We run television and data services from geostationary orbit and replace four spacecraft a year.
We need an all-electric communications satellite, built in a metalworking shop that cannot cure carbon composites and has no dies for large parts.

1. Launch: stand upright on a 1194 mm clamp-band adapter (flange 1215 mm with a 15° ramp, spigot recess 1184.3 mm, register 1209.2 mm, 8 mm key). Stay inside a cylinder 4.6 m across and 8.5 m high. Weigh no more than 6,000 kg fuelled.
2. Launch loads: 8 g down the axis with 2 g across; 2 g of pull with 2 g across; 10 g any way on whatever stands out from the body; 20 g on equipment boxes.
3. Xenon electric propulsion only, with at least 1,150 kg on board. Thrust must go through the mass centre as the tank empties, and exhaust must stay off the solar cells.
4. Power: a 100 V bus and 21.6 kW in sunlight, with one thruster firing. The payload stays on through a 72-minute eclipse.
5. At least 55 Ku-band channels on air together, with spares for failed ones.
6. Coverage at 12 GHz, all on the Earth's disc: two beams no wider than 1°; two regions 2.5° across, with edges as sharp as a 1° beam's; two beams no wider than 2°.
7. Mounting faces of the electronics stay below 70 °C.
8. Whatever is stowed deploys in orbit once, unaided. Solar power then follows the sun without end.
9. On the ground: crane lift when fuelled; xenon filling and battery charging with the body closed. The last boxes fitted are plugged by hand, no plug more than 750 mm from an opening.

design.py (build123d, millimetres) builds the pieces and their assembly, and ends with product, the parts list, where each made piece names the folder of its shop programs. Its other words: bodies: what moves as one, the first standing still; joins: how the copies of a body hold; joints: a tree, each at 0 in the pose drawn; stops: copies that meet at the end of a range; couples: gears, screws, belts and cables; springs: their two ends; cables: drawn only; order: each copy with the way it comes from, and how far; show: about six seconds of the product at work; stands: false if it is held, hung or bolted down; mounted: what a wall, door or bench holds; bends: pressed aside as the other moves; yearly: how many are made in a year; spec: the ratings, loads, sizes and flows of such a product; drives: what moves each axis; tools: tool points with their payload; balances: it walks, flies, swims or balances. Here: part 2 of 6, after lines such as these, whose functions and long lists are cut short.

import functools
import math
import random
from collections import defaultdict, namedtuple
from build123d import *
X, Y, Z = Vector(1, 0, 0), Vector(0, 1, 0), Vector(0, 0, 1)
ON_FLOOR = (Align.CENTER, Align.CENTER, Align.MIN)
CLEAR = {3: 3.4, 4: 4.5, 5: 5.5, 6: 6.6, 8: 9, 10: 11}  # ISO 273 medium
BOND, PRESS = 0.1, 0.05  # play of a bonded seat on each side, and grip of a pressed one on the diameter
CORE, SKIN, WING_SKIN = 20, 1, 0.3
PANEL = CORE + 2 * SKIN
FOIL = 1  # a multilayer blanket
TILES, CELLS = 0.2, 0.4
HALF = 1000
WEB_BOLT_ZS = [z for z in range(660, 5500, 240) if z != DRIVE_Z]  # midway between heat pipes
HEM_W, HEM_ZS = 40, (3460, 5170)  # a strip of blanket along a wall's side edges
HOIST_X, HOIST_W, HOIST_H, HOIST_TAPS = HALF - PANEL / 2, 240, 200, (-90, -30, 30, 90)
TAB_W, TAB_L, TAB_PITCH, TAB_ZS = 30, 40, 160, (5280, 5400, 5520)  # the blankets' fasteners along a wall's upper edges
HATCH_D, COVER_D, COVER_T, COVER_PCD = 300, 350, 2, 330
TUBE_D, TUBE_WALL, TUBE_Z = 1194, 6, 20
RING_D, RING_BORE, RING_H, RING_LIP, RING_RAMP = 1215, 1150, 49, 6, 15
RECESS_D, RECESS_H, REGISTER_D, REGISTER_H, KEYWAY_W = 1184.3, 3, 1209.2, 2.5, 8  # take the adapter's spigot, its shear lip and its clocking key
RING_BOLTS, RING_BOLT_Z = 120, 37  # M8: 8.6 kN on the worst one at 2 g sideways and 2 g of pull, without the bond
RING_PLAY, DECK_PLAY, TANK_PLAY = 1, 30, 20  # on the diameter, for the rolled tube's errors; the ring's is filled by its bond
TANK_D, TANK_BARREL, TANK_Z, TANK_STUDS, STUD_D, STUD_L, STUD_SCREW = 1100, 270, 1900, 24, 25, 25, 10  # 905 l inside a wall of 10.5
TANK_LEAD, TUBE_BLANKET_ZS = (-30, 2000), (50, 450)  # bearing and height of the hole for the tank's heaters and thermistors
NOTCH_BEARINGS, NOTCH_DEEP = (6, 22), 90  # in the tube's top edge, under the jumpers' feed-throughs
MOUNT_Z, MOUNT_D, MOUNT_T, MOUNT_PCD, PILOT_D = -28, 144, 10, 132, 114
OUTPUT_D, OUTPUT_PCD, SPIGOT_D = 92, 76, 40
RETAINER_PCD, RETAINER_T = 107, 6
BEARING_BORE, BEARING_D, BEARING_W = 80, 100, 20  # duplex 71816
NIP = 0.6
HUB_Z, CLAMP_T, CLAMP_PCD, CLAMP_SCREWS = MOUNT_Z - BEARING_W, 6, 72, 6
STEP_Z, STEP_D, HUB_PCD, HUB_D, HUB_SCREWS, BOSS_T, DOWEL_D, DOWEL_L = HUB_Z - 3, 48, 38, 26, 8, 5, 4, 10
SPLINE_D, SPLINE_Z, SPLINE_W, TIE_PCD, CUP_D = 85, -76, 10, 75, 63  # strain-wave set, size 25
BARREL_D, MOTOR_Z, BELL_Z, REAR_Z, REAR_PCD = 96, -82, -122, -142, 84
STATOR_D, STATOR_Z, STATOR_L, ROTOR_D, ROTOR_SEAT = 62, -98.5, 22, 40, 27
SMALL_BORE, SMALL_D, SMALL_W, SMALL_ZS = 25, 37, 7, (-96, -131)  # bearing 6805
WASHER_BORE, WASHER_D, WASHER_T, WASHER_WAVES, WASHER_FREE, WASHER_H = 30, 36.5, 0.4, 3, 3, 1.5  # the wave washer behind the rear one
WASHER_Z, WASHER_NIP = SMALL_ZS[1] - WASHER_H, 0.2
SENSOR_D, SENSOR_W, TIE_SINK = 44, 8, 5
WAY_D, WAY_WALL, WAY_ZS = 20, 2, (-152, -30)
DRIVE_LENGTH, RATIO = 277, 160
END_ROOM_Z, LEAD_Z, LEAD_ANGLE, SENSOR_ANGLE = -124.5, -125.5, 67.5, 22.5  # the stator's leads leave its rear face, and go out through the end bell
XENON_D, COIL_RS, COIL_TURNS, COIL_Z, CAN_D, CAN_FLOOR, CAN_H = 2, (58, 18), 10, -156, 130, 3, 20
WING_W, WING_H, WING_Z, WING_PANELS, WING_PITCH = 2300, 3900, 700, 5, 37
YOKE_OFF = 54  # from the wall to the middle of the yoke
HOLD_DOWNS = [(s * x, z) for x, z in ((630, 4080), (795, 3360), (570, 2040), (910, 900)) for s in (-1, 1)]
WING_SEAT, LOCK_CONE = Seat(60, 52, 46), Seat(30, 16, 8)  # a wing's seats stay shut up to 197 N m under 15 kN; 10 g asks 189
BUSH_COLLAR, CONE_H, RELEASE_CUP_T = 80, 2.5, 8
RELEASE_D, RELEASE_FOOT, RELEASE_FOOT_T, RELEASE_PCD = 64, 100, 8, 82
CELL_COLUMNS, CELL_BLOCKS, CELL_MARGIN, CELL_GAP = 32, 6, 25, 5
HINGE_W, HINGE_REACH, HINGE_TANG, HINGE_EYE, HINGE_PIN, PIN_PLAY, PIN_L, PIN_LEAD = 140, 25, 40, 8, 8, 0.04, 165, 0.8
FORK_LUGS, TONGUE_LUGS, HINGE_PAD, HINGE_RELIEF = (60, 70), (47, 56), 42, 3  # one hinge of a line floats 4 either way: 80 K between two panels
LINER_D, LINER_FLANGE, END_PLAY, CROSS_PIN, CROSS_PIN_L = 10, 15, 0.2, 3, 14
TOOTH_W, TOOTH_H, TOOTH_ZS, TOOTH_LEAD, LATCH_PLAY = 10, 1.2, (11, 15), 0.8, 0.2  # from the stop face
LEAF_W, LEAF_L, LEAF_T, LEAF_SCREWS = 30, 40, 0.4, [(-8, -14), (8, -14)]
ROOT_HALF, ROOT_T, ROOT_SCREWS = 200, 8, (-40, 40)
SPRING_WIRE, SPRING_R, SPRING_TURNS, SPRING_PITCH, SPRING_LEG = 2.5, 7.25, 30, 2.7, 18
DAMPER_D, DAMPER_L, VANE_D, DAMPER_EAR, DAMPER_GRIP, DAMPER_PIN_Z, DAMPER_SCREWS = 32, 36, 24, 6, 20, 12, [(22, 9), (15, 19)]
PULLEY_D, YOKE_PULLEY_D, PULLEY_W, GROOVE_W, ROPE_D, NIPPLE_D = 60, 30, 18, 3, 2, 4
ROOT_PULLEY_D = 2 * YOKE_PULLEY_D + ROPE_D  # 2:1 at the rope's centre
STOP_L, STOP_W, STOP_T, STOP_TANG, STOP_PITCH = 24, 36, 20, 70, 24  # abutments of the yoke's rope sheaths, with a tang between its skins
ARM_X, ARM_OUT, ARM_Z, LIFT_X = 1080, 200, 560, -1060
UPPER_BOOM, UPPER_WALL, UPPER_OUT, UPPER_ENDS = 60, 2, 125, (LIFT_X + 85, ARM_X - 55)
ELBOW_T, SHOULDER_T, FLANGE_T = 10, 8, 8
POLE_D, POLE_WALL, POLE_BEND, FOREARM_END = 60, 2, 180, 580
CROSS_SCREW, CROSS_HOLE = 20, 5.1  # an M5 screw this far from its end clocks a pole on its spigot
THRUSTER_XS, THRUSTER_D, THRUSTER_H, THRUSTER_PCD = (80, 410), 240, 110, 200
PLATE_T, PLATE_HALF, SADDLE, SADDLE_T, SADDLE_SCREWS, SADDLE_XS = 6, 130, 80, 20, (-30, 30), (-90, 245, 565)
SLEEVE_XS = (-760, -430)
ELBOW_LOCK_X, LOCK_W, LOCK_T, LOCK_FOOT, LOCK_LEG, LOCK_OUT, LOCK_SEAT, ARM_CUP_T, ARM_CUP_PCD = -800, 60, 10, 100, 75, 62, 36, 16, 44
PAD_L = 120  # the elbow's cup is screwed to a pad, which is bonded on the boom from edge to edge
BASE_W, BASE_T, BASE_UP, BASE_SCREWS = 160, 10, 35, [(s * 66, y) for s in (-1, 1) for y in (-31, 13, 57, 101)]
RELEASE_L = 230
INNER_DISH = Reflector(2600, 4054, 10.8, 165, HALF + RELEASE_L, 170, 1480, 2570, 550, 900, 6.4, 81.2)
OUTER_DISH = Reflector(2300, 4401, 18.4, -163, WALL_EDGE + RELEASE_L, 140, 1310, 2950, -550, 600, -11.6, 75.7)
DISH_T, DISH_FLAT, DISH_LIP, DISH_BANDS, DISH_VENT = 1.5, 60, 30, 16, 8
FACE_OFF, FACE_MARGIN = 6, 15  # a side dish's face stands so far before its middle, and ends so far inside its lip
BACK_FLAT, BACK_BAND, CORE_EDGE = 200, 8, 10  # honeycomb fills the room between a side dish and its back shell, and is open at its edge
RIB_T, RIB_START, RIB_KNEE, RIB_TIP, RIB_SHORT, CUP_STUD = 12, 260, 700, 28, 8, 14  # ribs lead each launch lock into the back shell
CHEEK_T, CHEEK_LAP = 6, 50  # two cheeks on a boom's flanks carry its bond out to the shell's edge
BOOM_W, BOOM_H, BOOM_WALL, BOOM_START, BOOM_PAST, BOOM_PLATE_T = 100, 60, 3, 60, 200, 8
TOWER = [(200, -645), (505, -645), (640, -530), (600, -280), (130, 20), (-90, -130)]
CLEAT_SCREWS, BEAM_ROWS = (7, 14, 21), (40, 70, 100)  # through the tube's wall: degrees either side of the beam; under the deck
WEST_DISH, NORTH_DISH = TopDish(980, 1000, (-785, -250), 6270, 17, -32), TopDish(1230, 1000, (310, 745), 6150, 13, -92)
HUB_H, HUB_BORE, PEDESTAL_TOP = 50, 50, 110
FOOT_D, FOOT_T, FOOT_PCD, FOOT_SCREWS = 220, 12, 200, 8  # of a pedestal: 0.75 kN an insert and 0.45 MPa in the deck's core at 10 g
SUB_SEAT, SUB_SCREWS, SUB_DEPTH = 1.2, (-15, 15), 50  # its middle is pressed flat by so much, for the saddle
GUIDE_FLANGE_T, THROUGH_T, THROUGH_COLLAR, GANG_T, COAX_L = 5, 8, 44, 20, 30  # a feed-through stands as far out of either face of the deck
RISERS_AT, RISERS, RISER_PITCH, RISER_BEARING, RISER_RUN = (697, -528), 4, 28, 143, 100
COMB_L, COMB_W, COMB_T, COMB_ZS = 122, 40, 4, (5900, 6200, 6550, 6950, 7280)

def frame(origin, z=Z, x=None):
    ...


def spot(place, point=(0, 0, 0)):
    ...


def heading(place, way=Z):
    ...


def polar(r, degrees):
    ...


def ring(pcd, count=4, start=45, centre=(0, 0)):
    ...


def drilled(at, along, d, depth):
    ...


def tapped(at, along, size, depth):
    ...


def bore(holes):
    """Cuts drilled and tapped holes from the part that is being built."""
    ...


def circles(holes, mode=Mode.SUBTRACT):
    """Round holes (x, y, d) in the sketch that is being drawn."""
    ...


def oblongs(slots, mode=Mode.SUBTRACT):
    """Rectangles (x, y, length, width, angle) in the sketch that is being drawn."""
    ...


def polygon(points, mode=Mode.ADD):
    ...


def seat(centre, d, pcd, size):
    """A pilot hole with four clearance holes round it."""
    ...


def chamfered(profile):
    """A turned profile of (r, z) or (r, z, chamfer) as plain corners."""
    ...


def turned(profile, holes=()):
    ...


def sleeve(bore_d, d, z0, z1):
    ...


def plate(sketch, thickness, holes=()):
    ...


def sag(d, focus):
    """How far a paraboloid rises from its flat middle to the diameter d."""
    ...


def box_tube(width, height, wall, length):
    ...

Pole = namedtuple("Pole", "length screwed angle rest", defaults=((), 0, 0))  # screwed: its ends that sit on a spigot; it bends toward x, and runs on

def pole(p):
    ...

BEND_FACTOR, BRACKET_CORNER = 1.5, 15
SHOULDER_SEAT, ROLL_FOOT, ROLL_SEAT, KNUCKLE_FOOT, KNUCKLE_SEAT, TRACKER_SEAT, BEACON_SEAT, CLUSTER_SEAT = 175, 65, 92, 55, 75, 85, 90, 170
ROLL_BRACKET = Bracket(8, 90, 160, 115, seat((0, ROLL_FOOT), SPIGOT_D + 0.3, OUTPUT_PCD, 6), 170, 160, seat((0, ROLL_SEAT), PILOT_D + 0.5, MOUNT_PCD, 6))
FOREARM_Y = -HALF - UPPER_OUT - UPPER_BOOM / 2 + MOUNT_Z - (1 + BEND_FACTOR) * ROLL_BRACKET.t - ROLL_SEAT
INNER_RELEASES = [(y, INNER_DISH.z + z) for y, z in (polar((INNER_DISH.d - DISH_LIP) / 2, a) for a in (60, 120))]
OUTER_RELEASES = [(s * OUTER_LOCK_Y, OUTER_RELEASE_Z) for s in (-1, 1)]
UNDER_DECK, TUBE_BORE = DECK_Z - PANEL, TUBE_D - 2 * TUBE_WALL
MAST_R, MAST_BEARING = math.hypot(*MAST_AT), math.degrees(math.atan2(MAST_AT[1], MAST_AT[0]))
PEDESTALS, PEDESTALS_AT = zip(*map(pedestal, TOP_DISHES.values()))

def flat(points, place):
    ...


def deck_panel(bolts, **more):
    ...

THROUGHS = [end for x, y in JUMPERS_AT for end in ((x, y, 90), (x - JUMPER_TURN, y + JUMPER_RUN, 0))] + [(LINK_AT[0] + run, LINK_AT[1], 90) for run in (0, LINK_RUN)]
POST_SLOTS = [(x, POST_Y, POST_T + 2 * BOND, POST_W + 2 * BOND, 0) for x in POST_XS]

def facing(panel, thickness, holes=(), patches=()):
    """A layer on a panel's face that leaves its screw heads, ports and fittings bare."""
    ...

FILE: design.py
def make_deck_blanket():
    slots = [(*RISERS_AT, COMB_W, COMB_L, RISER_BEARING), *((x, y, THROUGH_COLLAR, THROUGH_COLLAR, 0) for x, y, _ in THROUGHS), *POST_SLOTS]
    return facing(deck_panel([], slots=slots), FOIL, [(*flat([spot(place)], Pos())[0], FOOT_D + 4) for place in PEDESTALS_AT], [TOWER])


def make_wall_hem():
    with BuildPart() as part:
        Box(HEM_W, HEM_ZS[1] - HEM_ZS[0], FOIL, align=(Align.CENTER, Align.MIN, Align.MIN))
    return part.part


def make_hatch_cover():
    with BuildPart() as part:
        with BuildSketch():
            Circle(COVER_D / 2)
            circles(seat((0, 0), 0, COVER_PCD, 5))
        extrude(amount=COVER_T)
    return part.part


HOIST_HOLES = [tapped((x, HOIST_H / 2, CORE / 2), -Y, 10, 25) for x in HOIST_TAPS]


def make_hoist_block():
    with BuildPart() as part:
        Box(HOIST_W, HOIST_H, CORE, align=ON_FLOOR)
        bore(HOIST_HOLES)
    return part.part


def make_blanket_tab():
    with BuildPart() as part:
        with BuildSketch():
            RectangleRounded(TAB_W, TAB_L, 4)
        extrude(amount=FOIL)
    return part.part


def make_cell_strings():
    """Columns of triple-junction cells on their polyimide film."""
    width, height = WING_W - 2 * CELL_MARGIN, WING_H - 2 * CELL_MARGIN
    with BuildPart() as part:
        with Locations((0, WING_Z + WING_H / 2)):
            Box(width + CELL_GAP, height + CELL_GAP, CELLS / 4, align=ON_FLOOR)
            with GridLocations(width / CELL_COLUMNS, height / CELL_BLOCKS, CELL_COLUMNS, CELL_BLOCKS):
                Box(width / CELL_COLUMNS - CELL_GAP, height / CELL_BLOCKS - CELL_GAP, CELLS, align=ON_FLOOR)
        with Locations(*HOLD_DOWNS):
            Box(BUSH_COLLAR + 30, BUSH_COLLAR + 30, 4 * CELLS, mode=Mode.SUBTRACT)
    return part.part


# ---------------------------------------------------------------- launch ring, central tube, tank

TUBE_L = UNDER_DECK - TUBE_Z
RING_SPIGOT = TUBE_BORE - RING_PLAY
RING_ANGLES = [360 * (k + 0.5) / RING_BOLTS for k in range(RING_BOLTS)]
TANK_ANGLES = [360 * (k + 0.5) / TANK_STUDS for k in range(TANK_STUDS)]
RAMP_TOP, RING_LEAD = RING_LIP + (RING_D - TUBE_D) / 2 * math.tan(math.radians(RING_RAMP)), 3
RING_HOLES = [tapped((*polar(RING_SPIGOT / 2, a), RING_BOLT_Z), (*polar(-1, a), 0), 8, 19) for a in RING_ANGLES]
TANK_PORT = (135, 700)
TUBE_STATIONS = [(a, RING_BOLT_Z, CLEAR[8]) for a in RING_ANGLES] + [(a, TANK_Z, STUD_D) for a in TANK_ANGLES]
TUBE_STATIONS += [(90 * k, z, CLEAR[6]) for k in range(4) for z in WEB_BOLT_ZS] + [(*TANK_PORT, 16)] + [(TANK_LEAD[0] + half, TANK_LEAD[1], 16) for half in (0, 180)]
CLEAT_STATIONS = [(s * a, down) for s in (-1, 1) for a in CLEAT_SCREWS for down in BEAM_ROWS[::2]]
TUBE_STATIONS += [(MAST_BEARING + a, UNDER_DECK - down, CLEAR[8]) for a, down in CLEAT_STATIONS + [(a, down) for a in (0, 180) for down in BEAM_ROWS]]
TUBE_HOLES = [drilled((*polar(TUBE_D / 2, a), z - TUBE_Z), (*polar(-1, a), 0), d, 14) for a, z, d in TUBE_STATIONS]


def make_launch_ring():
    face = [(RING_BORE / 2, RECESS_H), (RECESS_D / 2, RECESS_H), (RECESS_D / 2, 0), (REGISTER_D / 2, 0), (REGISTER_D / 2, REGISTER_H), (RING_D / 2, REGISTER_H)]
    blank = turned([*face, (RING_D / 2, RING_LIP), (TUBE_D / 2, RAMP_TOP), (TUBE_D / 2, TUBE_Z), (RING_SPIGOT / 2, TUBE_Z), (RING_SPIGOT / 2, RING_H, RING_LEAD), (RING_BORE / 2, RING_H)], RING_HOLES)
    with BuildPart() as part:
        add(blank)
        Box(RING_D, KEYWAY_W, REGISTER_H, align=(Align.MIN, Align.CENTER, Align.MIN), mode=Mode.SUBTRACT)
    return part.part


def make_adapter_blanket():
    """Closes the ring's bore, and vents the tube."""
    with BuildPart() as part:
        with BuildSketch():
            Circle(RING_SPIGOT / 2 - RING_LEAD - 1)
            circles([(*p, 30) for p in ring(RING_BORE - 200, 8)])
        extrude(amount=FOIL)
    return part.part


def make_tube_blanket():
    return turned(sleeve(TUBE_D + 2 * BOND, TUBE_D + 2 * (BOND + FOIL), 0, TUBE_BLANKET_ZS[1] - TUBE_BLANKET_ZS[0]))


def make_central_tube():
    shell = turned(sleeve(TUBE_BORE, TUBE_D, 0, TUBE_L), TUBE_HOLES)
    with BuildPart() as part:
        add(shell)
        with BuildSketch(Plane.XY.offset(TUBE_L - NOTCH_DEEP)):
            polygon([(0, 0), *(polar(TUBE_D, bearing) for bearing in NOTCH_BEARINGS)])
        extrude(amount=NOTCH_DEEP, mode=Mode.SUBTRACT)
    return part.part


SKIRT_D, SKIRT_H, SKIRT_LEAD, TANK_BOSS = TUBE_BORE - TANK_PLAY, 60, 8, 40
TANK_END = TANK_BARREL / 2 + TANK_D / 2 + TANK_BOSS
TANK_HOLES = [tapped((*polar(SKIRT_D / 2, a), 0), (*polar(-1, a), 0), STUD_SCREW, 18) for a in TANK_ANGLES] + [tapped((0, 0, TANK_END), -Z, 16, 28)]  # the last lifts it, empty
TANK_STUD = [(CLEAR[STUD_SCREW] / 2, 0), ((STUD_D - BOND) / 2, 0, 1), ((STUD_D - BOND) / 2, STUD_L, 0.5), (CLEAR[STUD_SCREW] / 2, STUD_L)]


def make_xenon_tank():
    """Drawn full, as it flies. Its skirt stands 31 proud of the shell, so the studs' holes end 8.5 short of that."""
    with BuildPart() as part:
        with BuildSketch(Plane.XZ):
            SlotCenterToCenter(TANK_BARREL, TANK_D, rotation=90)
            Rectangle(2 * TANK_BOSS, 2 * TANK_END)
            polygon(chamfered([(s * SKIRT_D / 2, t * SKIRT_H / 2, SKIRT_LEAD) for s, t in ((-1, -1), (1, -1), (1, 1), (-1, 1))]))
            split(bisect_by=Plane.YZ)
        revolve(axis=Axis.Z)
        bore(TANK_HOLES)
    return part.part


def make_tank_stud():
    """Is screwed to the skirt, and slides in the tube's wall, whatever the gap and as the tank swells."""
    return turned(TANK_STUD)


# ---------------------------------------------------------------- rotary actuator

CUP_END = SPLINE_Z - SPLINE_W
BOSS_Z = STEP_Z - BOSS_T
HUB_HOLES, DOWELS, CLAMP_HOLES = ring(HUB_PCD, HUB_SCREWS, 0), ring(HUB_PCD, 2, 180 / HUB_SCREWS), ring(CLAMP_PCD, CLAMP_SCREWS, 0)
GEAR_HOUSING = [(BEARING_D / 2, MOUNT_Z, 0.5), (MOUNT_D / 2, MOUNT_Z, 0.5), (MOUNT_D / 2, MOUNT_Z - MOUNT_T, 0.5), (PILOT_D / 2, MOUNT_Z - MOUNT_T), (PILOT_D / 2, -56, 1), (BARREL_D / 2, -56),
                (BARREL_D / 2, -80, 0.5), (SPLINE_D / 2 + 0.02, -80, 0.5), (SPLINE_D / 2 + 0.02, SPLINE_Z), (33.5, SPLINE_Z), (33.5, -58), (44, -58), (44, -53), (47, -53), (47, HUB_Z), (BEARING_D / 2, HUB_Z)]
GEAR_HOUSING_HOLES = [tapped((x, y, MOUNT_Z), -Z, 6, MOUNT_T + 3) for x, y in ring(MOUNT_PCD)] + [tapped((x, y, MOUNT_Z), -Z, 3, 9) for x, y in ring(RETAINER_PCD, start=0)]
GEAR_HOUSING_HOLES += [tapped((x, y, SPLINE_Z), Z, 4, 12) for x, y in ring(TIE_PCD, start=0)]
RETAINER = [(OUTPUT_D / 2 + 1, MOUNT_Z), (BEARING_D / 2 - 0.5, MOUNT_Z), (BEARING_D / 2 + 1, MOUNT_Z + NIP), (PILOT_D / 2, MOUNT_Z + NIP), (PILOT_D / 2, MOUNT_Z + RETAINER_T, 0.5), (OUTPUT_D / 2 + 1, MOUNT_Z + RETAINER_T)]
RETAINER_HOLES = [drilled((x, y, MOUNT_Z + RETAINER_T), -Z, CLEAR[3], RETAINER_T + 2) for x, y in ring(RETAINER_PCD, start=0)]
OUTPUT_FLANGE = [(8, 3, 1), (SPIGOT_D / 2, 3, 0.5), (SPIGOT_D / 2, 0), (OUTPUT_D / 2, 0, 0.5), (OUTPUT_D / 2, MOUNT_Z + 2), (43, MOUNT_Z + 2), (43, MOUNT_Z), (BEARING_BORE / 2, MOUNT_Z),
                 (BEARING_BORE / 2, HUB_Z + NIP, 0.5), (STEP_D / 2, HUB_Z + NIP), (STEP_D / 2, STEP_Z, 0.3), (HUB_D / 2, STEP_Z), (HUB_D / 2, BOSS_Z, 0.5),
                 ((WAY_D + BOND) / 2, BOSS_Z, 0.5), ((WAY_D + BOND) / 2, WAY_ZS[1]), (8, WAY_ZS[1])]
OUTPUT_FLANGE_HOLES = [tapped((x, y, 0), -Z, 6, 15) for x, y in ring(OUTPUT_PCD)] + [tapped((*p, STEP_Z), Z, 4, 17) for p in HUB_HOLES] + [tapped((*p, HUB_Z + NIP), Z, 3, 8) for p in CLAMP_HOLES]
DOWEL_HOLES = [drilled((*p, STEP_Z), Z, DOWEL_D, DOWEL_L - BOSS_T + 2) for p in DOWELS]
ROTOR_SHAFT = [(10.5, SPLINE_Z), (SMALL_BORE / 2, SPLINE_Z, 0.5), (SMALL_BORE / 2, SMALL_ZS[0]), (14.3, SMALL_ZS[0]), (14.3, STATOR_Z), (ROTOR_SEAT / 2, STATOR_Z),
               (ROTOR_SEAT / 2, SMALL_ZS[1] + SMALL_W, 0.3), (SMALL_BORE / 2, SMALL_ZS[1] + SMALL_W), (SMALL_BORE / 2, SMALL_ZS[1] - 1, 0.5), (10.5, SMALL_ZS[1] - 1)]
MOTOR_HOUSING = [(SPLINE_D / 2 + 0.02, MOTOR_Z, 0.5), (BARREL_D / 2, MOTOR_Z, 0.5), (BARREL_D / 2, BELL_Z, 0.5), (STATOR_D / 2, BELL_Z, 0.5), (STATOR_D / 2, STATOR_Z), (25, STATOR_Z), (25, SMALL_ZS[0]),
                 (SMALL_D / 2, SMALL_ZS[0], 0.5), (SMALL_D / 2, SMALL_ZS[0] + SMALL_W), (16.5, SMALL_ZS[0] + SMALL_W), (16.5, CUP_END - 1), (32.5, CUP_END - 1), (32.5, CUP_END), (SPLINE_D / 2 + 0.02, CUP_END)]
MOTOR_HOUSING_HOLES = [drilled((x, y, BELL_Z), Z, CLEAR[4], 39) for x, y in ring(TIE_PCD, start=0)]
END_BELL = [(SMALL_D / 2, END_ROOM_Z, 0.5), (STATOR_D / 2 - 2, END_ROOM_Z), (STATOR_D / 2 - 2, BELL_Z + 1), (STATOR_D / 2 - 0.02, BELL_Z + 1, 0.3), (STATOR_D / 2 - 0.02, BELL_Z), (BARREL_D / 2, BELL_Z, 0.5), (BARREL_D / 2, REAR_Z, 0.5), (SENSOR_D / 2, REAR_Z, 0.5),
            (SENSOR_D / 2, REAR_Z + SENSOR_W), (16.5, REAR_Z + SENSOR_W), (16.5, WASHER_Z), (SMALL_D / 2, WASHER_Z)]
END_BELL_HOLES = [drilled((x, y, REAR_Z), Z, CLEAR[4], 23) for x, y in ring(TIE_PCD, start=0)] + [tapped((x, y, REAR_Z), Z, 4, 10) for x, y in ring(REAR_PCD)]
END_BELL_HOLES += [drilled((*polar(BARREL_D / 2, a), z), (*polar(-1, a), 0), d, depth) for a, z, d, depth in ((SENSOR_ANGLE, REAR_Z + SENSOR_W / 2, 4, 29), (LEAD_ANGLE, LEAD_Z, 5, 25))]
COIL_CAN = [(SENSOR_D / 2 + 1, REAR_Z), (CAN_D / 2, REAR_Z, 0.5), (CAN_D / 2, REAR_Z - CAN_H, 0.5), (CAN_D / 2 - 2, REAR_Z - CAN_H), (CAN_D / 2 - 2, REAR_Z - CAN_FLOOR), (SENSOR_D / 2 + 1, REAR_Z - CAN_FLOOR)]
COIL_CAN_HOLES = [drilled((x, y, REAR_Z), -Z, CLEAR[4], CAN_FLOOR + 3) for x, y in ring(REAR_PCD)]
TIE_SINK_D, SHAFT_FLAT, FLAT_L = 8, 11.7, 12


def make_gear_housing():
    return turned(GEAR_HOUSING, GEAR_HOUSING_HOLES)


def make_bearing_retainer():
    return turned(RETAINER, RETAINER_HOLES)


def make_output_flange():
    return turned(OUTPUT_FLANGE, OUTPUT_FLANGE_HOLES + DOWEL_HOLES)


def make_dowel():  # ISO 2338
    return turned([(0, 0), (DOWEL_D / 2, 0, 0.4), (DOWEL_D / 2, DOWEL_L, 0.4), (0, DOWEL_L)])


def make_bearing_clamp():
    with BuildPart() as part:
        with BuildSketch():
            Circle(43)
            circles([(0, 0, STEP_D + 0.6)] + [(*p, CLEAR[3]) for p in CLAMP_HOLES])
        extrude(amount=CLAMP_T)
    return part.part


def make_cable_tube():
    return turned(sleeve(WAY_D - 2 * WAY_WALL, WAY_D, *WAY_ZS))


def make_tube_grommet():
    """Guards the leads against the cable tube's edge."""
    end, grip = WAY_ZS[0], (WAY_D - PRESS) / 2
    return turned([(7.5, end - 2, 0.8), (12, end - 2, 1), (12, end + 8), (grip, end + 8, 0.5), (grip, end), (7.5, end)])


def make_rotor_shaft():
    shaft = turned(ROTOR_SHAFT)
    with BuildPart() as part:
        add(shaft)
        with Locations((SHAFT_FLAT, 0, SPLINE_Z)):  # drives the wave generator
            Box(SMALL_BORE, SMALL_BORE, FLAT_L, align=(Align.MIN, Align.CENTER, Align.MAX), mode=Mode.SUBTRACT)
    return part.part


def make_motor_housing():
    return turned(MOTOR_HOUSING, MOTOR_HOUSING_HOLES)


def make_end_bell():
    bell, lead = turned(END_BELL, END_BELL_HOLES + [drilled((x, y, REAR_Z), Z, TIE_SINK_D, TIE_SINK) for x, y in ring(TIE_PCD, start=0)]), END_BELL_HOLES[-1]
    with BuildPart() as part:
        add(bell)
        with Locations(frame(lead.at + lead.along * lead.depth, lead.along)):  # the drill's point, where the leads' hole opens behind the stator
            Cone(lead.d / 2, 0, 0.3 * lead.d, align=ON_FLOOR, mode=Mode.SUBTRACT)
    return part.part


def make_coil_can():
    """Keeps the xenon spiral flat, and holds its outer end."""
    return turned(COIL_CAN, COIL_CAN_HOLES)


def make_output_bearing_inner():
    return turned(sleeve(BEARING_BORE, 88, HUB_Z, MOUNT_Z))


def make_output_bearing_outer():
    return turned([(44.2, HUB_Z + 0.5), (46.5, HUB_Z + 0.5), (46.5, HUB_Z), (BEARING_D / 2, HUB_Z), (BEARING_D / 2, MOUNT_Z), (46.5, MOUNT_Z), (46.5, MOUNT_Z - 0.5), (44.2, MOUNT_Z - 0.5)])


def make_rotor_bearing_inner():
    return turned(sleeve(SMALL_BORE, 28.8, 0, SMALL_W))


def make_rotor_bearing_outer():
    return turned([(14.5, 0.3), (16.3, 0.3), (16.3, 0), (SMALL_D / 2, 0), (SMALL_D / 2, SMALL_W), (16.3, SMALL_W), (16.3, SMALL_W - 0.3), (14.5, SMALL_W - 0.3)])


def make_wave_washer():
    """Preloads both rotor bearings through the rear one's outer ring, which slides in the end bell."""
    swing = (WASHER_H + WASHER_NIP - WASHER_T) / 2
    rims = [Spline([(*polar(d / 2, a), swing * (1 - math.cos(math.radians(WASHER_WAVES * a)))) for a in range(0, 360, 15)], periodic=True) for d in (WASHER_BORE, WASHER_D)]
    with BuildPart() as part:
        extrude(Face.make_surface_from_curves(*rims), amount=WASHER_T, dir=Z)
    return part.part


def make_flexspline():
    cup = CUP_D / 2
    profile = [(HUB_D / 2 + 0.02, BOSS_Z), (HUB_D / 2 + 0.02, STEP_Z), (STEP_D / 2, STEP_Z), (STEP_D / 2, BOSS_Z + 1), (cup, BOSS_Z + 1), (cup, CUP_END), (cup - 0.7, CUP_END), (cup - 0.7, BOSS_Z)]
    return turned(profile, [drilled((*p, BOSS_Z), Z, d, BOSS_T + 1) for points, d in ((HUB_HOLES, CLEAR[4]), (DOWELS, DOWEL_D + 0.02)) for p in points])


def make_circular_spline():
    return turned(sleeve(CUP_D + 0.3, SPLINE_D, CUP_END, SPLINE_Z), [drilled((x, y, SPLINE_Z), -Z, CLEAR[4], 11) for x, y in ring(TIE_PCD, start=0)])


def make_wave_generator():
    seat_r, cam, top, foot = (SMALL_BORE + BOND / 2) / 2, CUP_D / 2 - 0.85, SPLINE_Z - 1, SMALL_ZS[0] + SMALL_W
    plug = turned([(seat_r, top), (cam, top), (cam, CUP_END), (14.3, CUP_END), (14.3, foot), (seat_r, foot)])
    with BuildPart() as part:
        add(plug)
        with Locations((SHAFT_FLAT + BOND / 2, 0, top)):
            Box(2, 10, top - CUP_END, align=(Align.MIN, Align.CENTER, Align.MAX))
    return part.part


def make_stator():
    stack = turned(sleeve(ROTOR_D + 0.6, STATOR_D - 0.05, STATOR_Z - STATOR_L, STATOR_Z))
    with BuildPart() as part:
        add(stack)
        with Locations((0, 0, STATOR_Z - STATOR_L / 2)), PolarLocations(ROTOR_D / 2 + 3, 8, 22.5):
            Box(8, 3, STATOR_L, mode=Mode.SUBTRACT)
    return part.part


def make_rotor():
    return turned(sleeve(ROTOR_SEAT + 0.05, ROTOR_D, STATOR_Z - STATOR_L, STATOR_Z))


def make_sensor_track():
    return turned(sleeve(30, SENSOR_D - 0.05, REAR_Z, REAR_Z + SENSOR_W))


def make_sensor_wiper():
    return turned(sleeve(WAY_D + 0.05, 29.6, REAR_Z + 0.5, REAR_Z + SENSOR_W - 0.5))


SLIP_RING_D, SLIP_RING_FLANGE = 72, 6


def make_slip_ring_case():
    flange = REAR_Z - SLIP_RING_FLANGE
    profile = [(20, REAR_Z), (BARREL_D / 2, REAR_Z), (BARREL_D / 2, flange), (SLIP_RING_D / 2, flange), (SLIP_RING_D / 2, -DRIVE_LENGTH, 2), (0, -DRIVE_LENGTH), (0, 5 - DRIVE_LENGTH), (20, 5 - DRIVE_LENGTH)]
    return turned(profile, [drilled((x, y, REAR_Z), -Z, CLEAR[4], 7) for x, y in ring(REAR_PCD)])


def make_slip_ring_drum():
    return turned([((WAY_D + 0.05) / 2, REAR_Z - 1), (19.8, REAR_Z - 1), (19.8, 7 - DRIVE_LENGTH), (0, 7 - DRIVE_LENGTH), (0, WAY_ZS[0]), ((WAY_D + 0.05) / 2, WAY_ZS[0])])


# ---------------------------------------------------------------- wing hinges and hold-downs
# A hinge half has the pin's axis as x; its bar lies in its panel, at +y and toward -z. The two halves on a panel's edge are bonded on one
# line bar. As the stop faces meet, the tongue's leaf comes down on the fork's tooth, slides over it and drops behind it: about 30 N m a hinge.

BAR_Y = (WING_PITCH - CORE) / 2
ROOT_BAR = YOKE_OFF - WING_PITCH / 2 + PANEL + MOUNT_Z - ROOT_T
ROOT_HALF_HOLES = [tapped((x, WING_PITCH / 2, -ROOT_BAR), Z, 5, 10) for x in ROOT_SCREWS]
MILL_CORNER, BACK_Y, PIN_D = 3.2, BAR_Y + CORE, HINGE_PIN - PIN_PLAY
FORK_HOLES = [drilled((s * sum(FORK_LUGS) / 2, -HINGE_EYE, 0), Y, CROSS_PIN, 2 * HINGE_EYE + 4) for s in (-1, 1)]
TONGUE_HOLES = [tapped((x, BACK_Y, z), -Y, 3, 9) for x, z in LEAF_SCREWS]
DAMPER_AT = frame((-HINGE_W / 2, 0, 0), -X, Y)  # on a tongue's inboard end

DAMPER_TAPS = [tapped(spot(DAMPER_AT, p), X, 4, 8) for p in DAMPER_SCREWS]


def hinge_half(length, lugs, pin_hole, holes):
    touch = HINGE_EYE / math.sqrt(2)
    heel, cove = -2 * touch - BAR_Y, HINGE_EYE + HINGE_RELIEF
    with BuildPart() as part:
        with Locations((0, BAR_Y, 0)):
            Box(HINGE_W, CORE, length, align=(Align.CENTER, Align.MIN, Align.MAX))
        with BuildSketch(Plane.YZ.offset(lugs[0]), Plane.YZ.offset(-lugs[1])) as lug:
            polygon([(-touch, -touch), (BAR_Y, heel), (BAR_Y, -ROOT_BAR), (cove, -ROOT_BAR), (cove, 0), (0, 0)])
            Circle(HINGE_EYE)
            fillet([v for v in lug.vertices() if math.dist((v.X, v.Y), (BAR_Y, heel)) < 0.01], MILL_CORNER)
            Circle(pin_hole / 2, mode=Mode.SUBTRACT)
        extrude(amount=lugs[1] - lugs[0])
        with BuildSketch(Plane.YZ.offset(HINGE_PAD), Plane.YZ.offset(-HINGE_PAD - HINGE_W)):  # relief either side of the stop face
            with Locations((cove + CORE, 0)):
                SlotCenterToCenter(2 * CORE, 2 * HINGE_RELIEF)
        extrude(amount=HINGE_W, mode=Mode.SUBTRACT)
        if lugs == FORK_LUGS:
            with BuildSketch(Plane.YZ):
                polygon(chamfered([(BACK_Y, -TOOTH_ZS[0]), (BACK_Y + TOOTH_H, -TOOTH_ZS[0], TOOTH_LEAD), (BACK_Y + TOOTH_H, -TOOTH_ZS[1]), (BACK_Y, -TOOTH_ZS[1])]))
            extrude(amount=TOOTH_W / 2, both=True)
        bore(holes)
    return part.part


def make_hinge_fork():
    return hinge_half(HINGE_REACH + HINGE_TANG, FORK_LUGS, HINGE_PIN, FORK_HOLES)


def make_hinge_tongue():
    return hinge_half(HINGE_REACH + HINGE_TANG, TONGUE_LUGS, LINER_D, TONGUE_HOLES + DAMPER_TAPS)


def make_root_fork():
    return hinge_half(ROOT_BAR, FORK_LUGS, HINGE_PIN, FORK_HOLES + ROOT_HALF_HOLES)


def make_root_tongue():
    return hinge_half(ROOT_BAR, TONGUE_LUGS, LINER_D, TONGUE_HOLES + ROOT_HALF_HOLES)


PULLEY_PIN_Z = (PULLEY_W - GROOVE_W) / 4
CROSS_PIN_ZS = ((HINGE_W + sum(FORK_LUGS)) / 2, PIN_L - PULLEY_W + PULLEY_PIN_Z)  # to the fork, and to the pulley
PIN_HOLES, DAMPER_PIN_HOLES = ([drilled((0, -HINGE_PIN / 2, z), Y, CROSS_PIN, HINGE_PIN + 2) for z in zs] for zs in (CROSS_PIN_ZS, (*CROSS_PIN_ZS, -DAMPER_PIN_Z)))
LINER_L = TONGUE_LUGS[1] - TONGUE_LUGS[0]


def pin_profile(d, start):
    return [(0, start), (d / 2, start, PIN_LEAD), (d / 2, PIN_L, PIN_LEAD), (0, PIN_L)]


def make_hinge_pin():
    """Goes in by hand, and comes out again once its cross pin is drawn."""
    return turned(pin_profile(PIN_D, 0), PIN_HOLES)


def make_damper_pin():
    """Runs on inboard into a damper."""
    return turned(pin_profile(PIN_D, -DAMPER_GRIP), DAMPER_PIN_HOLES)


def make_cross_pin():  # ISO 8752
    radius = (CROSS_PIN + PRESS) / 2
    return turned([(0.9, -CROSS_PIN_L / 2), (radius, -CROSS_PIN_L / 2, 0.3), (radius, CROSS_PIN_L / 2, 0.3), (0.9, CROSS_PIN_L / 2)])


def make_floating_liner():
    return turned(sleeve(HINGE_PIN, LINER_D + PRESS, 0, LINER_L))


def make_locating_liner():
    end = FORK_LUGS[0] - END_PLAY - TONGUE_LUGS[0]
    return turned([(HINGE_PIN / 2, 0), ((LINER_D + PRESS) / 2, 0), ((LINER_D + PRESS) / 2, LINER_L), (LINER_FLANGE / 2, LINER_L), (LINER_FLANGE / 2, end), (HINGE_PIN / 2, end)])


def make_latch_leaf():
    """Is set to its tooth with a feeler gauge, on the open hinge, before its screws are tightened."""
    near, far, afloat = TOOTH_ZS[0] - 2, TOOTH_ZS[1] + LATCH_PLAY, FORK_LUGS[0] - TONGUE_LUGS[1]
    with BuildPart() as part:
        with BuildSketch():
            RectangleRounded(LEAF_W, LEAF_L, 3)
            circles([(*p, CLEAR[3]) for p in LEAF_SCREWS])
            with Locations((0, (near + far) / 2)):
                RectangleRounded(TOOTH_W + 2 * afloat + 2, far - near, 1, mode=Mode.SUBTRACT)
        extrude(amount=LEAF_T)
    return part.part


def spring_ends(root):
    """Root and tip of each leg: the first lies on the outer half's bar, the second on the inner half's."""
    half = (SPRING_TURNS + (0.25 if root else 0.5)) * SPRING_PITCH / 2
    second = [Vector(half, 0, SPRING_R), Vector(half, SPRING_LEG, SPRING_R)] if root else [Vector(half, SPRING_R, 0), Vector(half, SPRING_R, -SPRING_LEG)]
    return [Vector(-half, -SPRING_R, 0), Vector(-half, -SPRING_R, -SPRING_LEG)], second


def torsion_spring(root):
    legs = spring_ends(root)
    with BuildPart() as part:
        with BuildSketch(Plane.YZ):
            Circle(SPRING_R + SPRING_WIRE / 2)
            Circle(SPRING_R - SPRING_WIRE / 2, mode=Mode.SUBTRACT)
        extrude(amount=legs[1][0].X + SPRING_WIRE / 2 + 0.05, both=True)
        for start, tip in legs:
            with Locations(frame(start, tip - start)):
                Cylinder(SPRING_WIRE / 2 - 0.01, SPRING_LEG, align=ON_FLOOR)
    return part.part


def make_hinge_spring():
    return torsion_spring(False)


def make_root_spring():
    return torsion_spring(True)


def pulley(d):
    rim, root, flange = d / 2 + ROPE_D, d / 2, (PULLEY_W - GROOVE_W) / 2
    return [(HINGE_PIN / 2, 0, 0.3), (rim, 0, 0.3), (rim, flange), (root, flange), (root, PULLEY_W - flange), (rim, PULLEY_W - flange), (rim, PULLEY_W, 0.3), (HINGE_PIN / 2, PULLEY_W, 0.3)]


def pulley_holes(d, way):
    """The seat that opens into the groove and anchors the rope, and the cross pin's hole."""
    rim = d / 2 + ROPE_D
    return [drilled((0, d / 2 - 1.5, PULLEY_W), -Z, NIPPLE_D, (PULLEY_W + GROOVE_W) / 2 + 0.5), *(drilled(Z * PULLEY_PIN_Z - side * rim, side, CROSS_PIN, rim) for side in (way, -way))]


def make_hinge_pulley():
    return turned(pulley(PULLEY_D), pulley_holes(PULLEY_D, Y))


def make_yoke_pulley():
    return turned(pulley(YOKE_PULLEY_D), pulley_holes(YOKE_PULLEY_D, Y))


def make_root_pulley():
    return turned(pulley(ROOT_PULLEY_D), pulley_holes(ROOT_PULLEY_D, X))


ROPE_OUT = PIN_L - HINGE_W - PULLEY_W / 2  # from a panel's edge to its rope


def make_sheath_stop():
    with BuildPart() as part:
        with BuildSketch():
            Rectangle(STOP_L, STOP_W, align=(Align.MIN, Align.CENTER))
            Rectangle(STOP_TANG, CORE - 2 * BOND, align=(Align.MAX, Align.CENTER))
            circles([(ROPE_OUT, s * STOP_PITCH / 2, ROPE_D + 1) for s in (-1, 1)])
        extrude(amount=STOP_T)
    return part.part


ROOT_X = ROOT_HALF - HINGE_W / 2
ROOT_PLATE_SCREWS = [(s * ROOT_X + x, -WING_PITCH / 2) for s in (-1, 1) for x in ROOT_SCREWS]
COUNTERSINK = 11.3  # ISO 10642 M5
ROOT_PLATE_HOLES = [drilled((*p, 0), Z, CLEAR[5], ROOT_T + 3) for p in ROOT_PLATE_SCREWS]


def root_plate_face():
    with BuildSketch() as face:
        polygon([(-ROOT_HALF - DAMPER_L - 10, -48), (ROOT_HALF, -48), (ROOT_HALF, 22), (48, 48), (-48, 48), (-ROOT_HALF - DAMPER_L - 10, 22)])
        fillet(face.vertices(), 8)
        circles(seat((0, 0), SPIGOT_D + 0.3, OUTPUT_PCD, 6))
    return face.sketch


def make_root_plate():
    """Turns 6 mm over the wall; the screws on both faces of that gap are sunk."""
    blank = plate(root_plate_face(), ROOT_T, ROOT_PLATE_HOLES)
    with BuildPart() as part:
        add(blank)
        with Locations(*ROOT_PLATE_SCREWS):
            Cone(COUNTERSINK / 2, 0, COUNTERSINK / 2, align=ON_FLOOR, mode=Mode.SUBTRACT)
    return part.part


def make_damper_case():
    with BuildPart() as part:
        Cylinder(ROOT_BAR - 1, DAMPER_L, align=ON_FLOOR)
        with Locations((0, ROOT_BAR / 2, 0)):
            Box(36, ROOT_BAR, DAMPER_L, align=ON_FLOOR)
        Cylinder(VANE_D / 2 + 0.2, DAMPER_L - 4, align=ON_FLOOR, mode=Mode.SUBTRACT)
        bore([drilled((0, -ROOT_BAR, PULLEY_PIN_Z + 1), Y, CROSS_PIN + 1, ROOT_BAR)])
    return part.part


def vane(start, cross_z, way):
    grip, rim, end = HINGE_PIN / 2, VANE_D / 2, DAMPER_L - 5
    return turned([(grip, start), (rim, start), (rim, end), (0, end), (0, start + DAMPER_GRIP), (grip, start + DAMPER_GRIP)], [drilled(Z * cross_z - way * rim, way, CROSS_PIN, VANE_D + 1)])


def make_damper_vane():
    return vane(0, PULLEY_PIN_Z + 1, Y)


def make_hinge_damper_case():
    """Its ear is screwed to the end of a tongue; the cross pin goes in through the hole in its side."""
    with BuildPart() as part:
        with BuildSketch():
            polygon(chamfered([(BAR_Y, HINGE_RELIEF + 1), (BACK_Y, HINGE_RELIEF + 1), (BACK_Y, HINGE_REACH - 1, 6), (BAR_Y, HINGE_REACH - 1)]))
            circles([(*p, CLEAR[4]) for p in DAMPER_SCREWS])
        extrude(amount=DAMPER_EAR)
        with Locations((0, 0, 1)):
            Cylinder(DAMPER_D / 2, DAMPER_L - 1, align=ON_FLOOR)
        Cylinder(VANE_D / 2 + 0.2, DAMPER_L - 4, align=ON_FLOOR, mode=Mode.SUBTRACT)
        bore([drilled((-DAMPER_D / 2, 0, DAMPER_PIN_Z), X, CROSS_PIN + 1, DAMPER_D + 1)])
    return part.part


def make_hinge_damper_vane():
    return vane(1, DAMPER_PIN_Z, X)


def male_cone(seat, z):
    return [(seat.d / 2, z), (seat.cone / 2 - BOND, z), (seat.cone / 2 - BOND - CONE_H, z + CONE_H)]


def cone_sink(seat):
    return (seat.cone - seat.bore) / 2


COLLAR_Z = CORE / 2 + WING_SKIN
HOLD_DOWN_BUSH = [(WING_SEAT.bore / 2, -WING_PITCH / 2, cone_sink(WING_SEAT)), (WING_SEAT.d / 2, -WING_PITCH / 2, 0.3), (WING_SEAT.d / 2, COLLAR_Z), (BUSH_COLLAR / 2, COLLAR_Z),
                  (BUSH_COLLAR / 2, COLLAR_Z + 2), *male_cone(WING_SEAT, WING_PITCH / 2), (WING_SEAT.bore / 2, WING_PITCH / 2 + CONE_H)]


def make_hold_down_bush():
    return turned(HOLD_DOWN_BUSH)


WING_RELEASE_L = YOKE_OFF + WING_PITCH / 2
ARM_RELEASE_L = -FOREARM_Y - LOCK_OUT - HALF - BASE_T - ARM_CUP_T
REFLECTOR_RELEASE_L = RELEASE_L - BASE_T - RELEASE_CUP_T
ELBOW_RELEASE_L = UPPER_OUT - UPPER_BOOM / 2 - LOCK_T - ARM_CUP_T


def release_unit(length, seat=LOCK_CONE):
    """A release mechanism on a flange for four M6 screws, with a cone for its cup."""
    foot = [(0, 0), (RELEASE_FOOT / 2, 0), (RELEASE_FOOT / 2, RELEASE_FOOT_T, 1), (RELEASE_D / 2, RELEASE_FOOT_T), (RELEASE_D / 2, 0.4 * length)]
    return turned([*foot, *male_cone(seat, length), (0, length + CONE_H)], [drilled((*p, 0), Z, CLEAR[6], RELEASE_FOOT_T + 1) for p in ring(RELEASE_PCD)])


def make_wing_release():
    return release_unit(WING_RELEASE_L, WING_SEAT)


def make_arm_release():
    return release_unit(ARM_RELEASE_L, WING_SEAT)


def make_elbow_release():
    return release_unit(ELBOW_RELEASE_L, WING_SEAT)


def make_reflector_release():
    return release_unit(REFLECTOR_RELEASE_L)


BASE_HOLES = [tapped((*p, BASE_T), -Z, 6, BASE_T + 2) for p in ring(RELEASE_PCD)]


def release_base_face():
    with BuildSketch() as face:
        with Locations((0, BASE_UP)):
            RectangleRounded(BASE_W, BASE_W, 12)
        circles([(*p, CLEAR[6]) for p in BASE_SCREWS])
    return face.sketch


def make_release_base():
    return plate(release_base_face(), BASE_T, BASE_HOLES)


def release_cup(seat, stud=0, t=RELEASE_CUP_T, holes=()):
    """Leaves with the appendage, and anchors the cord that the release cuts."""
    back = [(3, t), (3, t + stud, 0.6)] if stud else []
    return turned([(0, cone_sink(seat)), (seat.bore / 2, cone_sink(seat)), (seat.cone / 2, 0), (seat.d / 2, 0), (seat.d / 2, t, 0.5), *back, (0, t + stud)], holes)


ARM_CUP_HOLES = [tapped((*p, ARM_CUP_T), -Z, 5, 8) for p in ring(ARM_CUP_PCD)]


def make_arm_cup():
    return release_cup(WING_SEAT, t=ARM_CUP_T, holes=ARM_CUP_HOLES)


def make_rim_cup():
    return release_cup(LOCK_CONE, CUP_STUD)


def make_wing_cup():
    cup = release_cup(WING_SEAT)
    with BuildPart() as part:
        add(cup)
        with Locations((0, 0, RELEASE_CUP_T / 2)), PolarLocations(0, 2, 45, 180):  # its four arms
            Box(BUSH_COLLAR + 30, 12, RELEASE_CUP_T / 2, align=ON_FLOOR)
    return part.part


# ---------------------------------------------------------------- thruster arm

UPPER_ASIDE = ARM_OUT - UPPER_OUT
LAP = 240  # of the bonded end plates on a boom
POLE_SPIGOT = POLE_D - 2 * POLE_WALL - BOND
BOOM_FLANGE = [(15, 3.5), (SPIGOT_D / 2 + 0.03, 3.5), (SPIGOT_D / 2 + 0.03, 0, 0.5), (OUTPUT_D / 2, 0, 0.5), (OUTPUT_D / 2, FLANGE_T, 0.5), (POLE_SPIGOT / 2, FLANGE_T), (POLE_SPIGOT / 2, 48, 1), (15, 48)]
BOOM_FLANGE_HOLES = [drilled((x, y, FLANGE_T), -Z, CLEAR[6], 12) for x, y in ring(OUTPUT_PCD)] + [tapped((0, -POLE_SPIGOT / 2, FLANGE_T + CROSS_SCREW), Y, 5, 16)]
SADDLE_HOLES = [tapped((x, -SADDLE / 2, SADDLE_T / 2), Y, 5, depth) for xs, depth in ((SADDLE_SCREWS, 13), (SUB_SCREWS, 18)) for x in xs]
FOREARM_X = LIFT_X + ROLL_FOOT + BEND_FACTOR * ROLL_BRACKET.t - MOUNT_Z  # output face of the roll joint
FOREARM = Pole(FOREARM_END - FOREARM_X - FLANGE_T, (0,))


def make_shoulder_plate():
    side = UPPER_ASIDE + UPPER_BOOM / 2
    with BuildPart() as part:
        with BuildSketch() as face:
            polygon([(52, -52), (52, 52), (UPPER_ENDS[1] - ARM_X, side), (UPPER_ENDS[1] - ARM_X - LAP, side), (UPPER_ENDS[1] - ARM_X - LAP, side - UPPER_BOOM), (-52, -52)])
            fillet(face.vertices(), 20)
            circles(seat((0, 0), SPIGOT_D + 0.3, OUTPUT_PCD, 6))
        extrude(amount=SHOULDER_T)
    return part.part


def make_upper_boom():
    return box_tube(UPPER_BOOM, UPPER_BOOM, UPPER_WALL, UPPER_ENDS[1] - UPPER_ENDS[0])


def make_elbow_plate():
    with BuildPart() as part:
        with BuildSketch():
            Circle(MOUNT_D / 2 + 8)
            polygon([(0, -UPPER_BOOM), (UPPER_ENDS[0] - LIFT_X + LAP, -UPPER_BOOM / 2), (UPPER_ENDS[0] - LIFT_X + LAP, UPPER_BOOM / 2), (0, UPPER_BOOM)])
            circles(seat((0, 0), PILOT_D + 0.5, MOUNT_PCD, 6))
        extrude(amount=ELBOW_T)
    return part.part


def make_boom_flange():
    return turned(BOOM_FLANGE, BOOM_FLANGE_HOLES)


def make_forearm_boom():
    return pole(FOREARM)


def make_boom_sleeve():
    return turned(sleeve(POLE_D + 2 * BOND, POLE_D + 2 * BOND + 2 * POLE_WALL, 0, SLEEVE_XS[1] - SLEEVE_XS[0]))


def saddle_face():
    with BuildSketch() as face:
        Rectangle(SADDLE, SADDLE)
        chamfer(face.vertices().group_by(Axis.Y)[-1], 20)
        Circle(POLE_D / 2 + BOND, mode=Mode.SUBTRACT)
    return face.sketch


def make_saddle():
    return plate(saddle_face(), SADDLE_T, SADDLE_HOLES)


LOCK_CUP_AT = frame((0, LOCK_SEAT, 0), X, Y)
LOCK_HOLES = [drilled((LOCK_OUT + y, 0, 0), Y, CLEAR[5], LOCK_T + 3) for y in SADDLE_SCREWS] + [drilled(spot(LOCK_CUP_AT, p), X, CLEAR[5], LOCK_T + 3) for p in ring(ARM_CUP_PCD)]


def make_lock_bracket():
    """A length of angle: its foot lies under the thruster plate, and its leg carries the cup."""
    with BuildPart() as part:
        with BuildSketch():
            polygon([(0, 0), (LOCK_FOOT, 0), (LOCK_FOOT, LOCK_T), (LOCK_T, LOCK_T), (LOCK_T, LOCK_LEG), (0, LOCK_LEG)])
        extrude(amount=LOCK_W / 2, both=True)
        bore(LOCK_HOLES)
    return part.part


PAD_HOLES = [drilled((*p, 0), Z, CLEAR[5], LOCK_T + 3) for p in ring(ARM_CUP_PCD)]


def lock_pad_face():
    with BuildSketch() as face:
        RectangleRounded(PAD_L, UPPER_BOOM, 8)
    return face.sketch


def make_lock_pad():
    """z = 0 lies on the boom, so the heads of the cup's screws are sunk."""
    face = lock_pad_face()
    with BuildPart() as part:
        extrude(face, amount=LOCK_T)
        bore(PAD_HOLES)
        with Locations(*ring(ARM_CUP_PCD)):
            Cone(COUNTERSINK / 2, 0, COUNTERSINK / 2, align=ON_FLOOR, mode=Mode.SUBTRACT)
    return part.part


def make_thruster_plate():
    with BuildPart() as part:
        with BuildSketch():
            for x in THRUSTER_XS:
                with Locations((x, 0)):
                    RegularPolygon(PLATE_HALF, 8, major_radius=False, rotation=22.5)
            oblongs([((SADDLE_XS[0] + SADDLE_XS[-1]) / 2, 0, SADDLE_XS[-1] - SADDLE_XS[0] + LOCK_W, SADDLE + 10, 0)], Mode.ADD)
            circles([hole for x in THRUSTER_XS for hole in seat((x, 0), 0, THRUSTER_PCD, 5) + [(x, -100, 30)]] + [(x, y, CLEAR[5]) for x in SADDLE_XS for y in SADDLE_SCREWS])
        extrude(amount=PLATE_T)
    return part.part


THRUSTER_HOLES = [tapped((x, y, 0), Z, 5, 12) for x, y in ring(THRUSTER_PCD)]


def make_thruster():
    """Hall thruster: ceramic channel, four outer coils and a hollow cathode."""
    body = turned([(0, 0), (THRUSTER_D / 2, 0), (THRUSTER_D / 2, 20), (80, 20), (80, 85), (115, 85), (115, 100), (76, 100), (76, THRUSTER_H), (70, THRUSTER_H), (70, 60), (50, 60), (50, THRUSTER_H), (44, THRUSTER_H), (44, 100), (0, 100)], THRUSTER_HOLES)
    with BuildPart() as part:
        add(body)
        with Locations((0, 0, 20)), PolarLocations(98, 4, 45):
            Cylinder(15, 65, align=ON_FLOOR)
        with Locations((98, 0, 100)):
            Cylinder(12, 35, align=ON_FLOOR)
    return part.part


# ---------------------------------------------------------------- reflectors


def mandrel(d, focus):
    radii = [DISH_FLAT + (d / 2 - DISH_FLAT) * k / DISH_BANDS for k in range(DISH_BANDS + 1)]
    return [(DISH_VENT / 2, 0), *((r, sag(2 * r, focus)) for r in radii)]


def behind(profile, gap=DISH_T):
    """The line that runs at a gap outside a spun profile."""
    slopes = [math.atan2(b[1] - a[1], b[0] - a[0]) for a, b in zip(profile, profile[1:])]
    means = [(a + b) / 2 for a, b in zip(slopes[:1] + slopes, slopes + slopes[-1:])]
    return [(r + gap * math.sin(a), z - gap * math.cos(a)) for (r, z), a in zip(profile, means)]


def spun(profile, holes=()):
    return turned(profile + behind(profile)[::-1], holes)


def side_depth(dish):
    """From a side dish's middle to its lip."""
    return round((dish.d / 2 - DISH_LIP) ** 2 * math.cos(math.radians(dish.offset)) / (4 * dish.slant), 1)


def side_mandrel(dish):
    inside = dish.d - 2 * DISH_LIP
    return [*mandrel(inside, sag(inside, 1) / side_depth(dish)), (dish.d / 2, side_depth(dish))]


def dish_line(dish, gap):
    """From the axis to the lip, at a gap behind a side dish's front."""
    line = behind(side_mandrel(dish), gap)[1:-1]
    return [(0, line[0][1]), *line]


def dish_face(dish):
    """The paraboloid's bowl has an elliptical edge; the cells are left out"""
    lean, edge = math.radians(dish.offset), round(FACE_OFF + side_depth(dish) * (1 - FACE_MARGIN / (dish.d / 2 - DISH_LIP)) ** 2)
    focal, aside = dish.slant * math.cos(lean) ** 2, dish.slant * math.sin(2 * lean)
    vertex = Rot(0, 0, dish.bearing) * Pos(side_depth(dish) * math.tan(lean), 0, FACE_OFF) * Rot(0, -dish.offset, 0) * Pos(aside, 0, -aside * aside / (4 * focal))
    back, reach = dish_line(dish, -BOND), aside + dish.d / 2
    with BuildPart() as part:
        with BuildSketch(Plane.XZ):
            polygon([*back, (back[-1][0] - 2, edge), (0, edge)])
        revolve(axis=Axis.Z)
        with BuildSketch(Plane(vertex * Plane.XZ.location)):
            with BuildLine():
                parabola = Bezier((0, 0), (reach / 2, 0), (reach, reach * reach / (4 * focal)))
                Polyline(parabola @ 1, (0, (parabola @ 1).Y), (0, 0))
            make_face()
        revolve(axis=Axis(spot(vertex), heading(vertex)), mode=Mode.SUBTRACT)
    return part.part


def shell_depth(dish):
    return dish.back - side_depth(dish) - DISH_T


def back_mandrel(dish):
    """A shallow cone with a flat for the boom."""
    return [(DISH_VENT / 2, 0), (BACK_FLAT, 0), (dish.back_d / 2, round(shell_depth(dish) + side_depth(dish) * (dish.back_d / (dish.d - 2 * DISH_LIP)) ** 2 - CORE_EDGE))]


def top_back_mandrel(dish):
    """A shallow cone whose brim lies on the back of the dish."""
    brim = behind(mandrel(dish.d, dish.focus), DISH_T + BOND)[BACK_BAND + 1 : BACK_BAND + 3]
    return [(DISH_VENT / 2, 0), (DISH_FLAT + 5, 0), *((r, z + HUB_H + DISH_T) for r, z in brim)]


def dish_core(dish):
    """Honeycomb, milled to both skins; the cells are left out"""
    _, flat_end, (edge, rise) = behind(back_mandrel(dish), -BOND)
    front = [(r, z + shell_depth(dish)) for r, z in dish_line(dish, DISH_T + BOND)]
    (r0, z0), (r1, z1) = next(pair for pair in zip(front, front[1:]) if pair[1][0] > edge)
    return turned([(0, flat_end[1]), flat_end, (edge, rise), (edge, z0 + (z1 - z0) * (edge - r0) / (r1 - r0)), *(p for p in reversed(front) if p[0] < edge)])


def on_shell(dish, r):
    """The height of the bond on the back shell's cone, over the outside of its flat."""
    _, (r0, z0), (r1, z1) = behind(back_mandrel(dish), DISH_T + BOND)
    return max(0, DISH_T + z0 + (z1 - z0) * (r - r0) / (r1 - r0))


def lock_points(dish):
    """The launch locks on a side dish's lip, in the dish's frame."""
    return [(z - dish.z, y) for y, z in (INNER_RELEASES if dish is INNER_DISH else OUTER_RELEASES)]


def lock_holes(dish):
    return [drilled((*p, side_depth(dish)), -Z, CLEAR[6], 5) for p in lock_points(dish)]


def rib_face(dish):
    """Runs out along the back shell and the dish to a launch lock on the lip; y = 0 is the outside of the shell's flat."""
    edge, tip = dish.back_d / 2, dish.d / 2 - RIB_SHORT
    *bowl, (_, lip) = [(r, z + shell_depth(dish) + DISH_T) for r, z in behind(side_mandrel(dish), DISH_T + BOND) if r > edge + DISH_LIP]
    with BuildSketch() as face:
        polygon([(RIB_START, on_shell(dish, RIB_START)), (edge, on_shell(dish, edge)), *bowl, (tip, lip), (tip, lip - RIB_TIP), (RIB_KNEE, 0), (RIB_START, 0)])
        circles([(RIB_KNEE + along, 42, 40) for along in (-80, 0)])
    return face.sketch


def rib_holes(dish):
    return [tapped(((dish.d - DISH_LIP) / 2, dish.back - DISH_T - BOND, RIB_T / 2), -Y, 6, CUP_STUD + 1)]


def make_inner_rib():
    return plate(rib_face(INNER_DISH), RIB_T, rib_holes(INNER_DISH))


def make_outer_rib():
    return plate(rib_face(OUTER_DISH), RIB_T, rib_holes(OUTER_DISH))


def cheek(dish):
    """x runs from the dish's middle toward its pivot; y = 0 is the outside of the shell's flat."""
    aside, edge = BOOM_W / 2, dish.back_d / 2 - CHEEK_T
    seat_line = [(math.sqrt(r * r - aside * aside), on_shell(dish, r)) for r in (BACK_FLAT + CHEEK_T + (edge - BACK_FLAT - CHEEK_T) * k / 8 for k in range(9))]
    (start, _), (end, rise) = seat_line[0], seat_line[-1]
    with BuildPart() as part:
        with BuildSketch():
            polygon([(start, -CHEEK_LAP), (end + rise, -CHEEK_LAP), (end + rise, 0), *reversed(seat_line)])
        extrude(amount=CHEEK_T)
    return part.part


def make_inner_cheek():
    return cheek(INNER_DISH)


def make_outer_cheek():
    return cheek(OUTER_DISH)


def boom_length(dish):
    return round(math.hypot(dish.pivot_y, dish.z - dish.pivot_z) + BOOM_PAST - BOOM_START)


def make_inner_reflector():
    return spun(side_mandrel(INNER_DISH), lock_holes(INNER_DISH))


def make_inner_dish_face():
    return dish_face(INNER_DISH)


def make_outer_reflector():
    return spun(side_mandrel(OUTER_DISH), lock_holes(OUTER_DISH))


def make_outer_dish_face():
    return dish_face(OUTER_DISH)


def make_inner_dish_core():
    return dish_core(INNER_DISH)


def make_outer_dish_core():
    return dish_core(OUTER_DISH)


def make_inner_back_shell():
    return spun(back_mandrel(INNER_DISH))


def make_outer_back_shell():
    return spun(back_mandrel(OUTER_DISH))


def make_west_reflector():
    return spun(mandrel(WEST_DISH.d, WEST_DISH.focus))


def make_north_reflector():
    return spun(mandrel(NORTH_DISH.d, NORTH_DISH.focus))


DISH_HUB = [(HUB_BORE / 2, 0, 0.5), (DISH_FLAT, 0, 0.5), (DISH_FLAT, HUB_H, 0.5), (HUB_BORE / 2, HUB_H, 0.5)]
DISH_HUB_HOLES = [tapped((*p, 0), Z, 6, 14) for p in ring(OUTPUT_PCD)] + [drilled((DISH_FLAT, 0, HUB_H / 2), -X, DISH_VENT, DISH_FLAT - 20)]  # the last vents the shell
TOP_SHELL_HOLES = [drilled((*p, 0), -Z, CLEAR[6], 5) for p in ring(OUTPUT_PCD)]


def make_dish_hub():
    """Bonded between a top dish and its back shell, and screwed to the pedestal, where shims aim it."""
    return turned(DISH_HUB, DISH_HUB_HOLES)


def make_west_back_shell():
    return spun(top_back_mandrel(WEST_DISH), TOP_SHELL_HOLES)


def make_north_back_shell():
    return spun(top_back_mandrel(NORTH_DISH), TOP_SHELL_HOLES)


SUB_HOLES = [drilled((x, 0, 0), -Z, CLEAR[5], 4) for x in SUB_SCREWS]
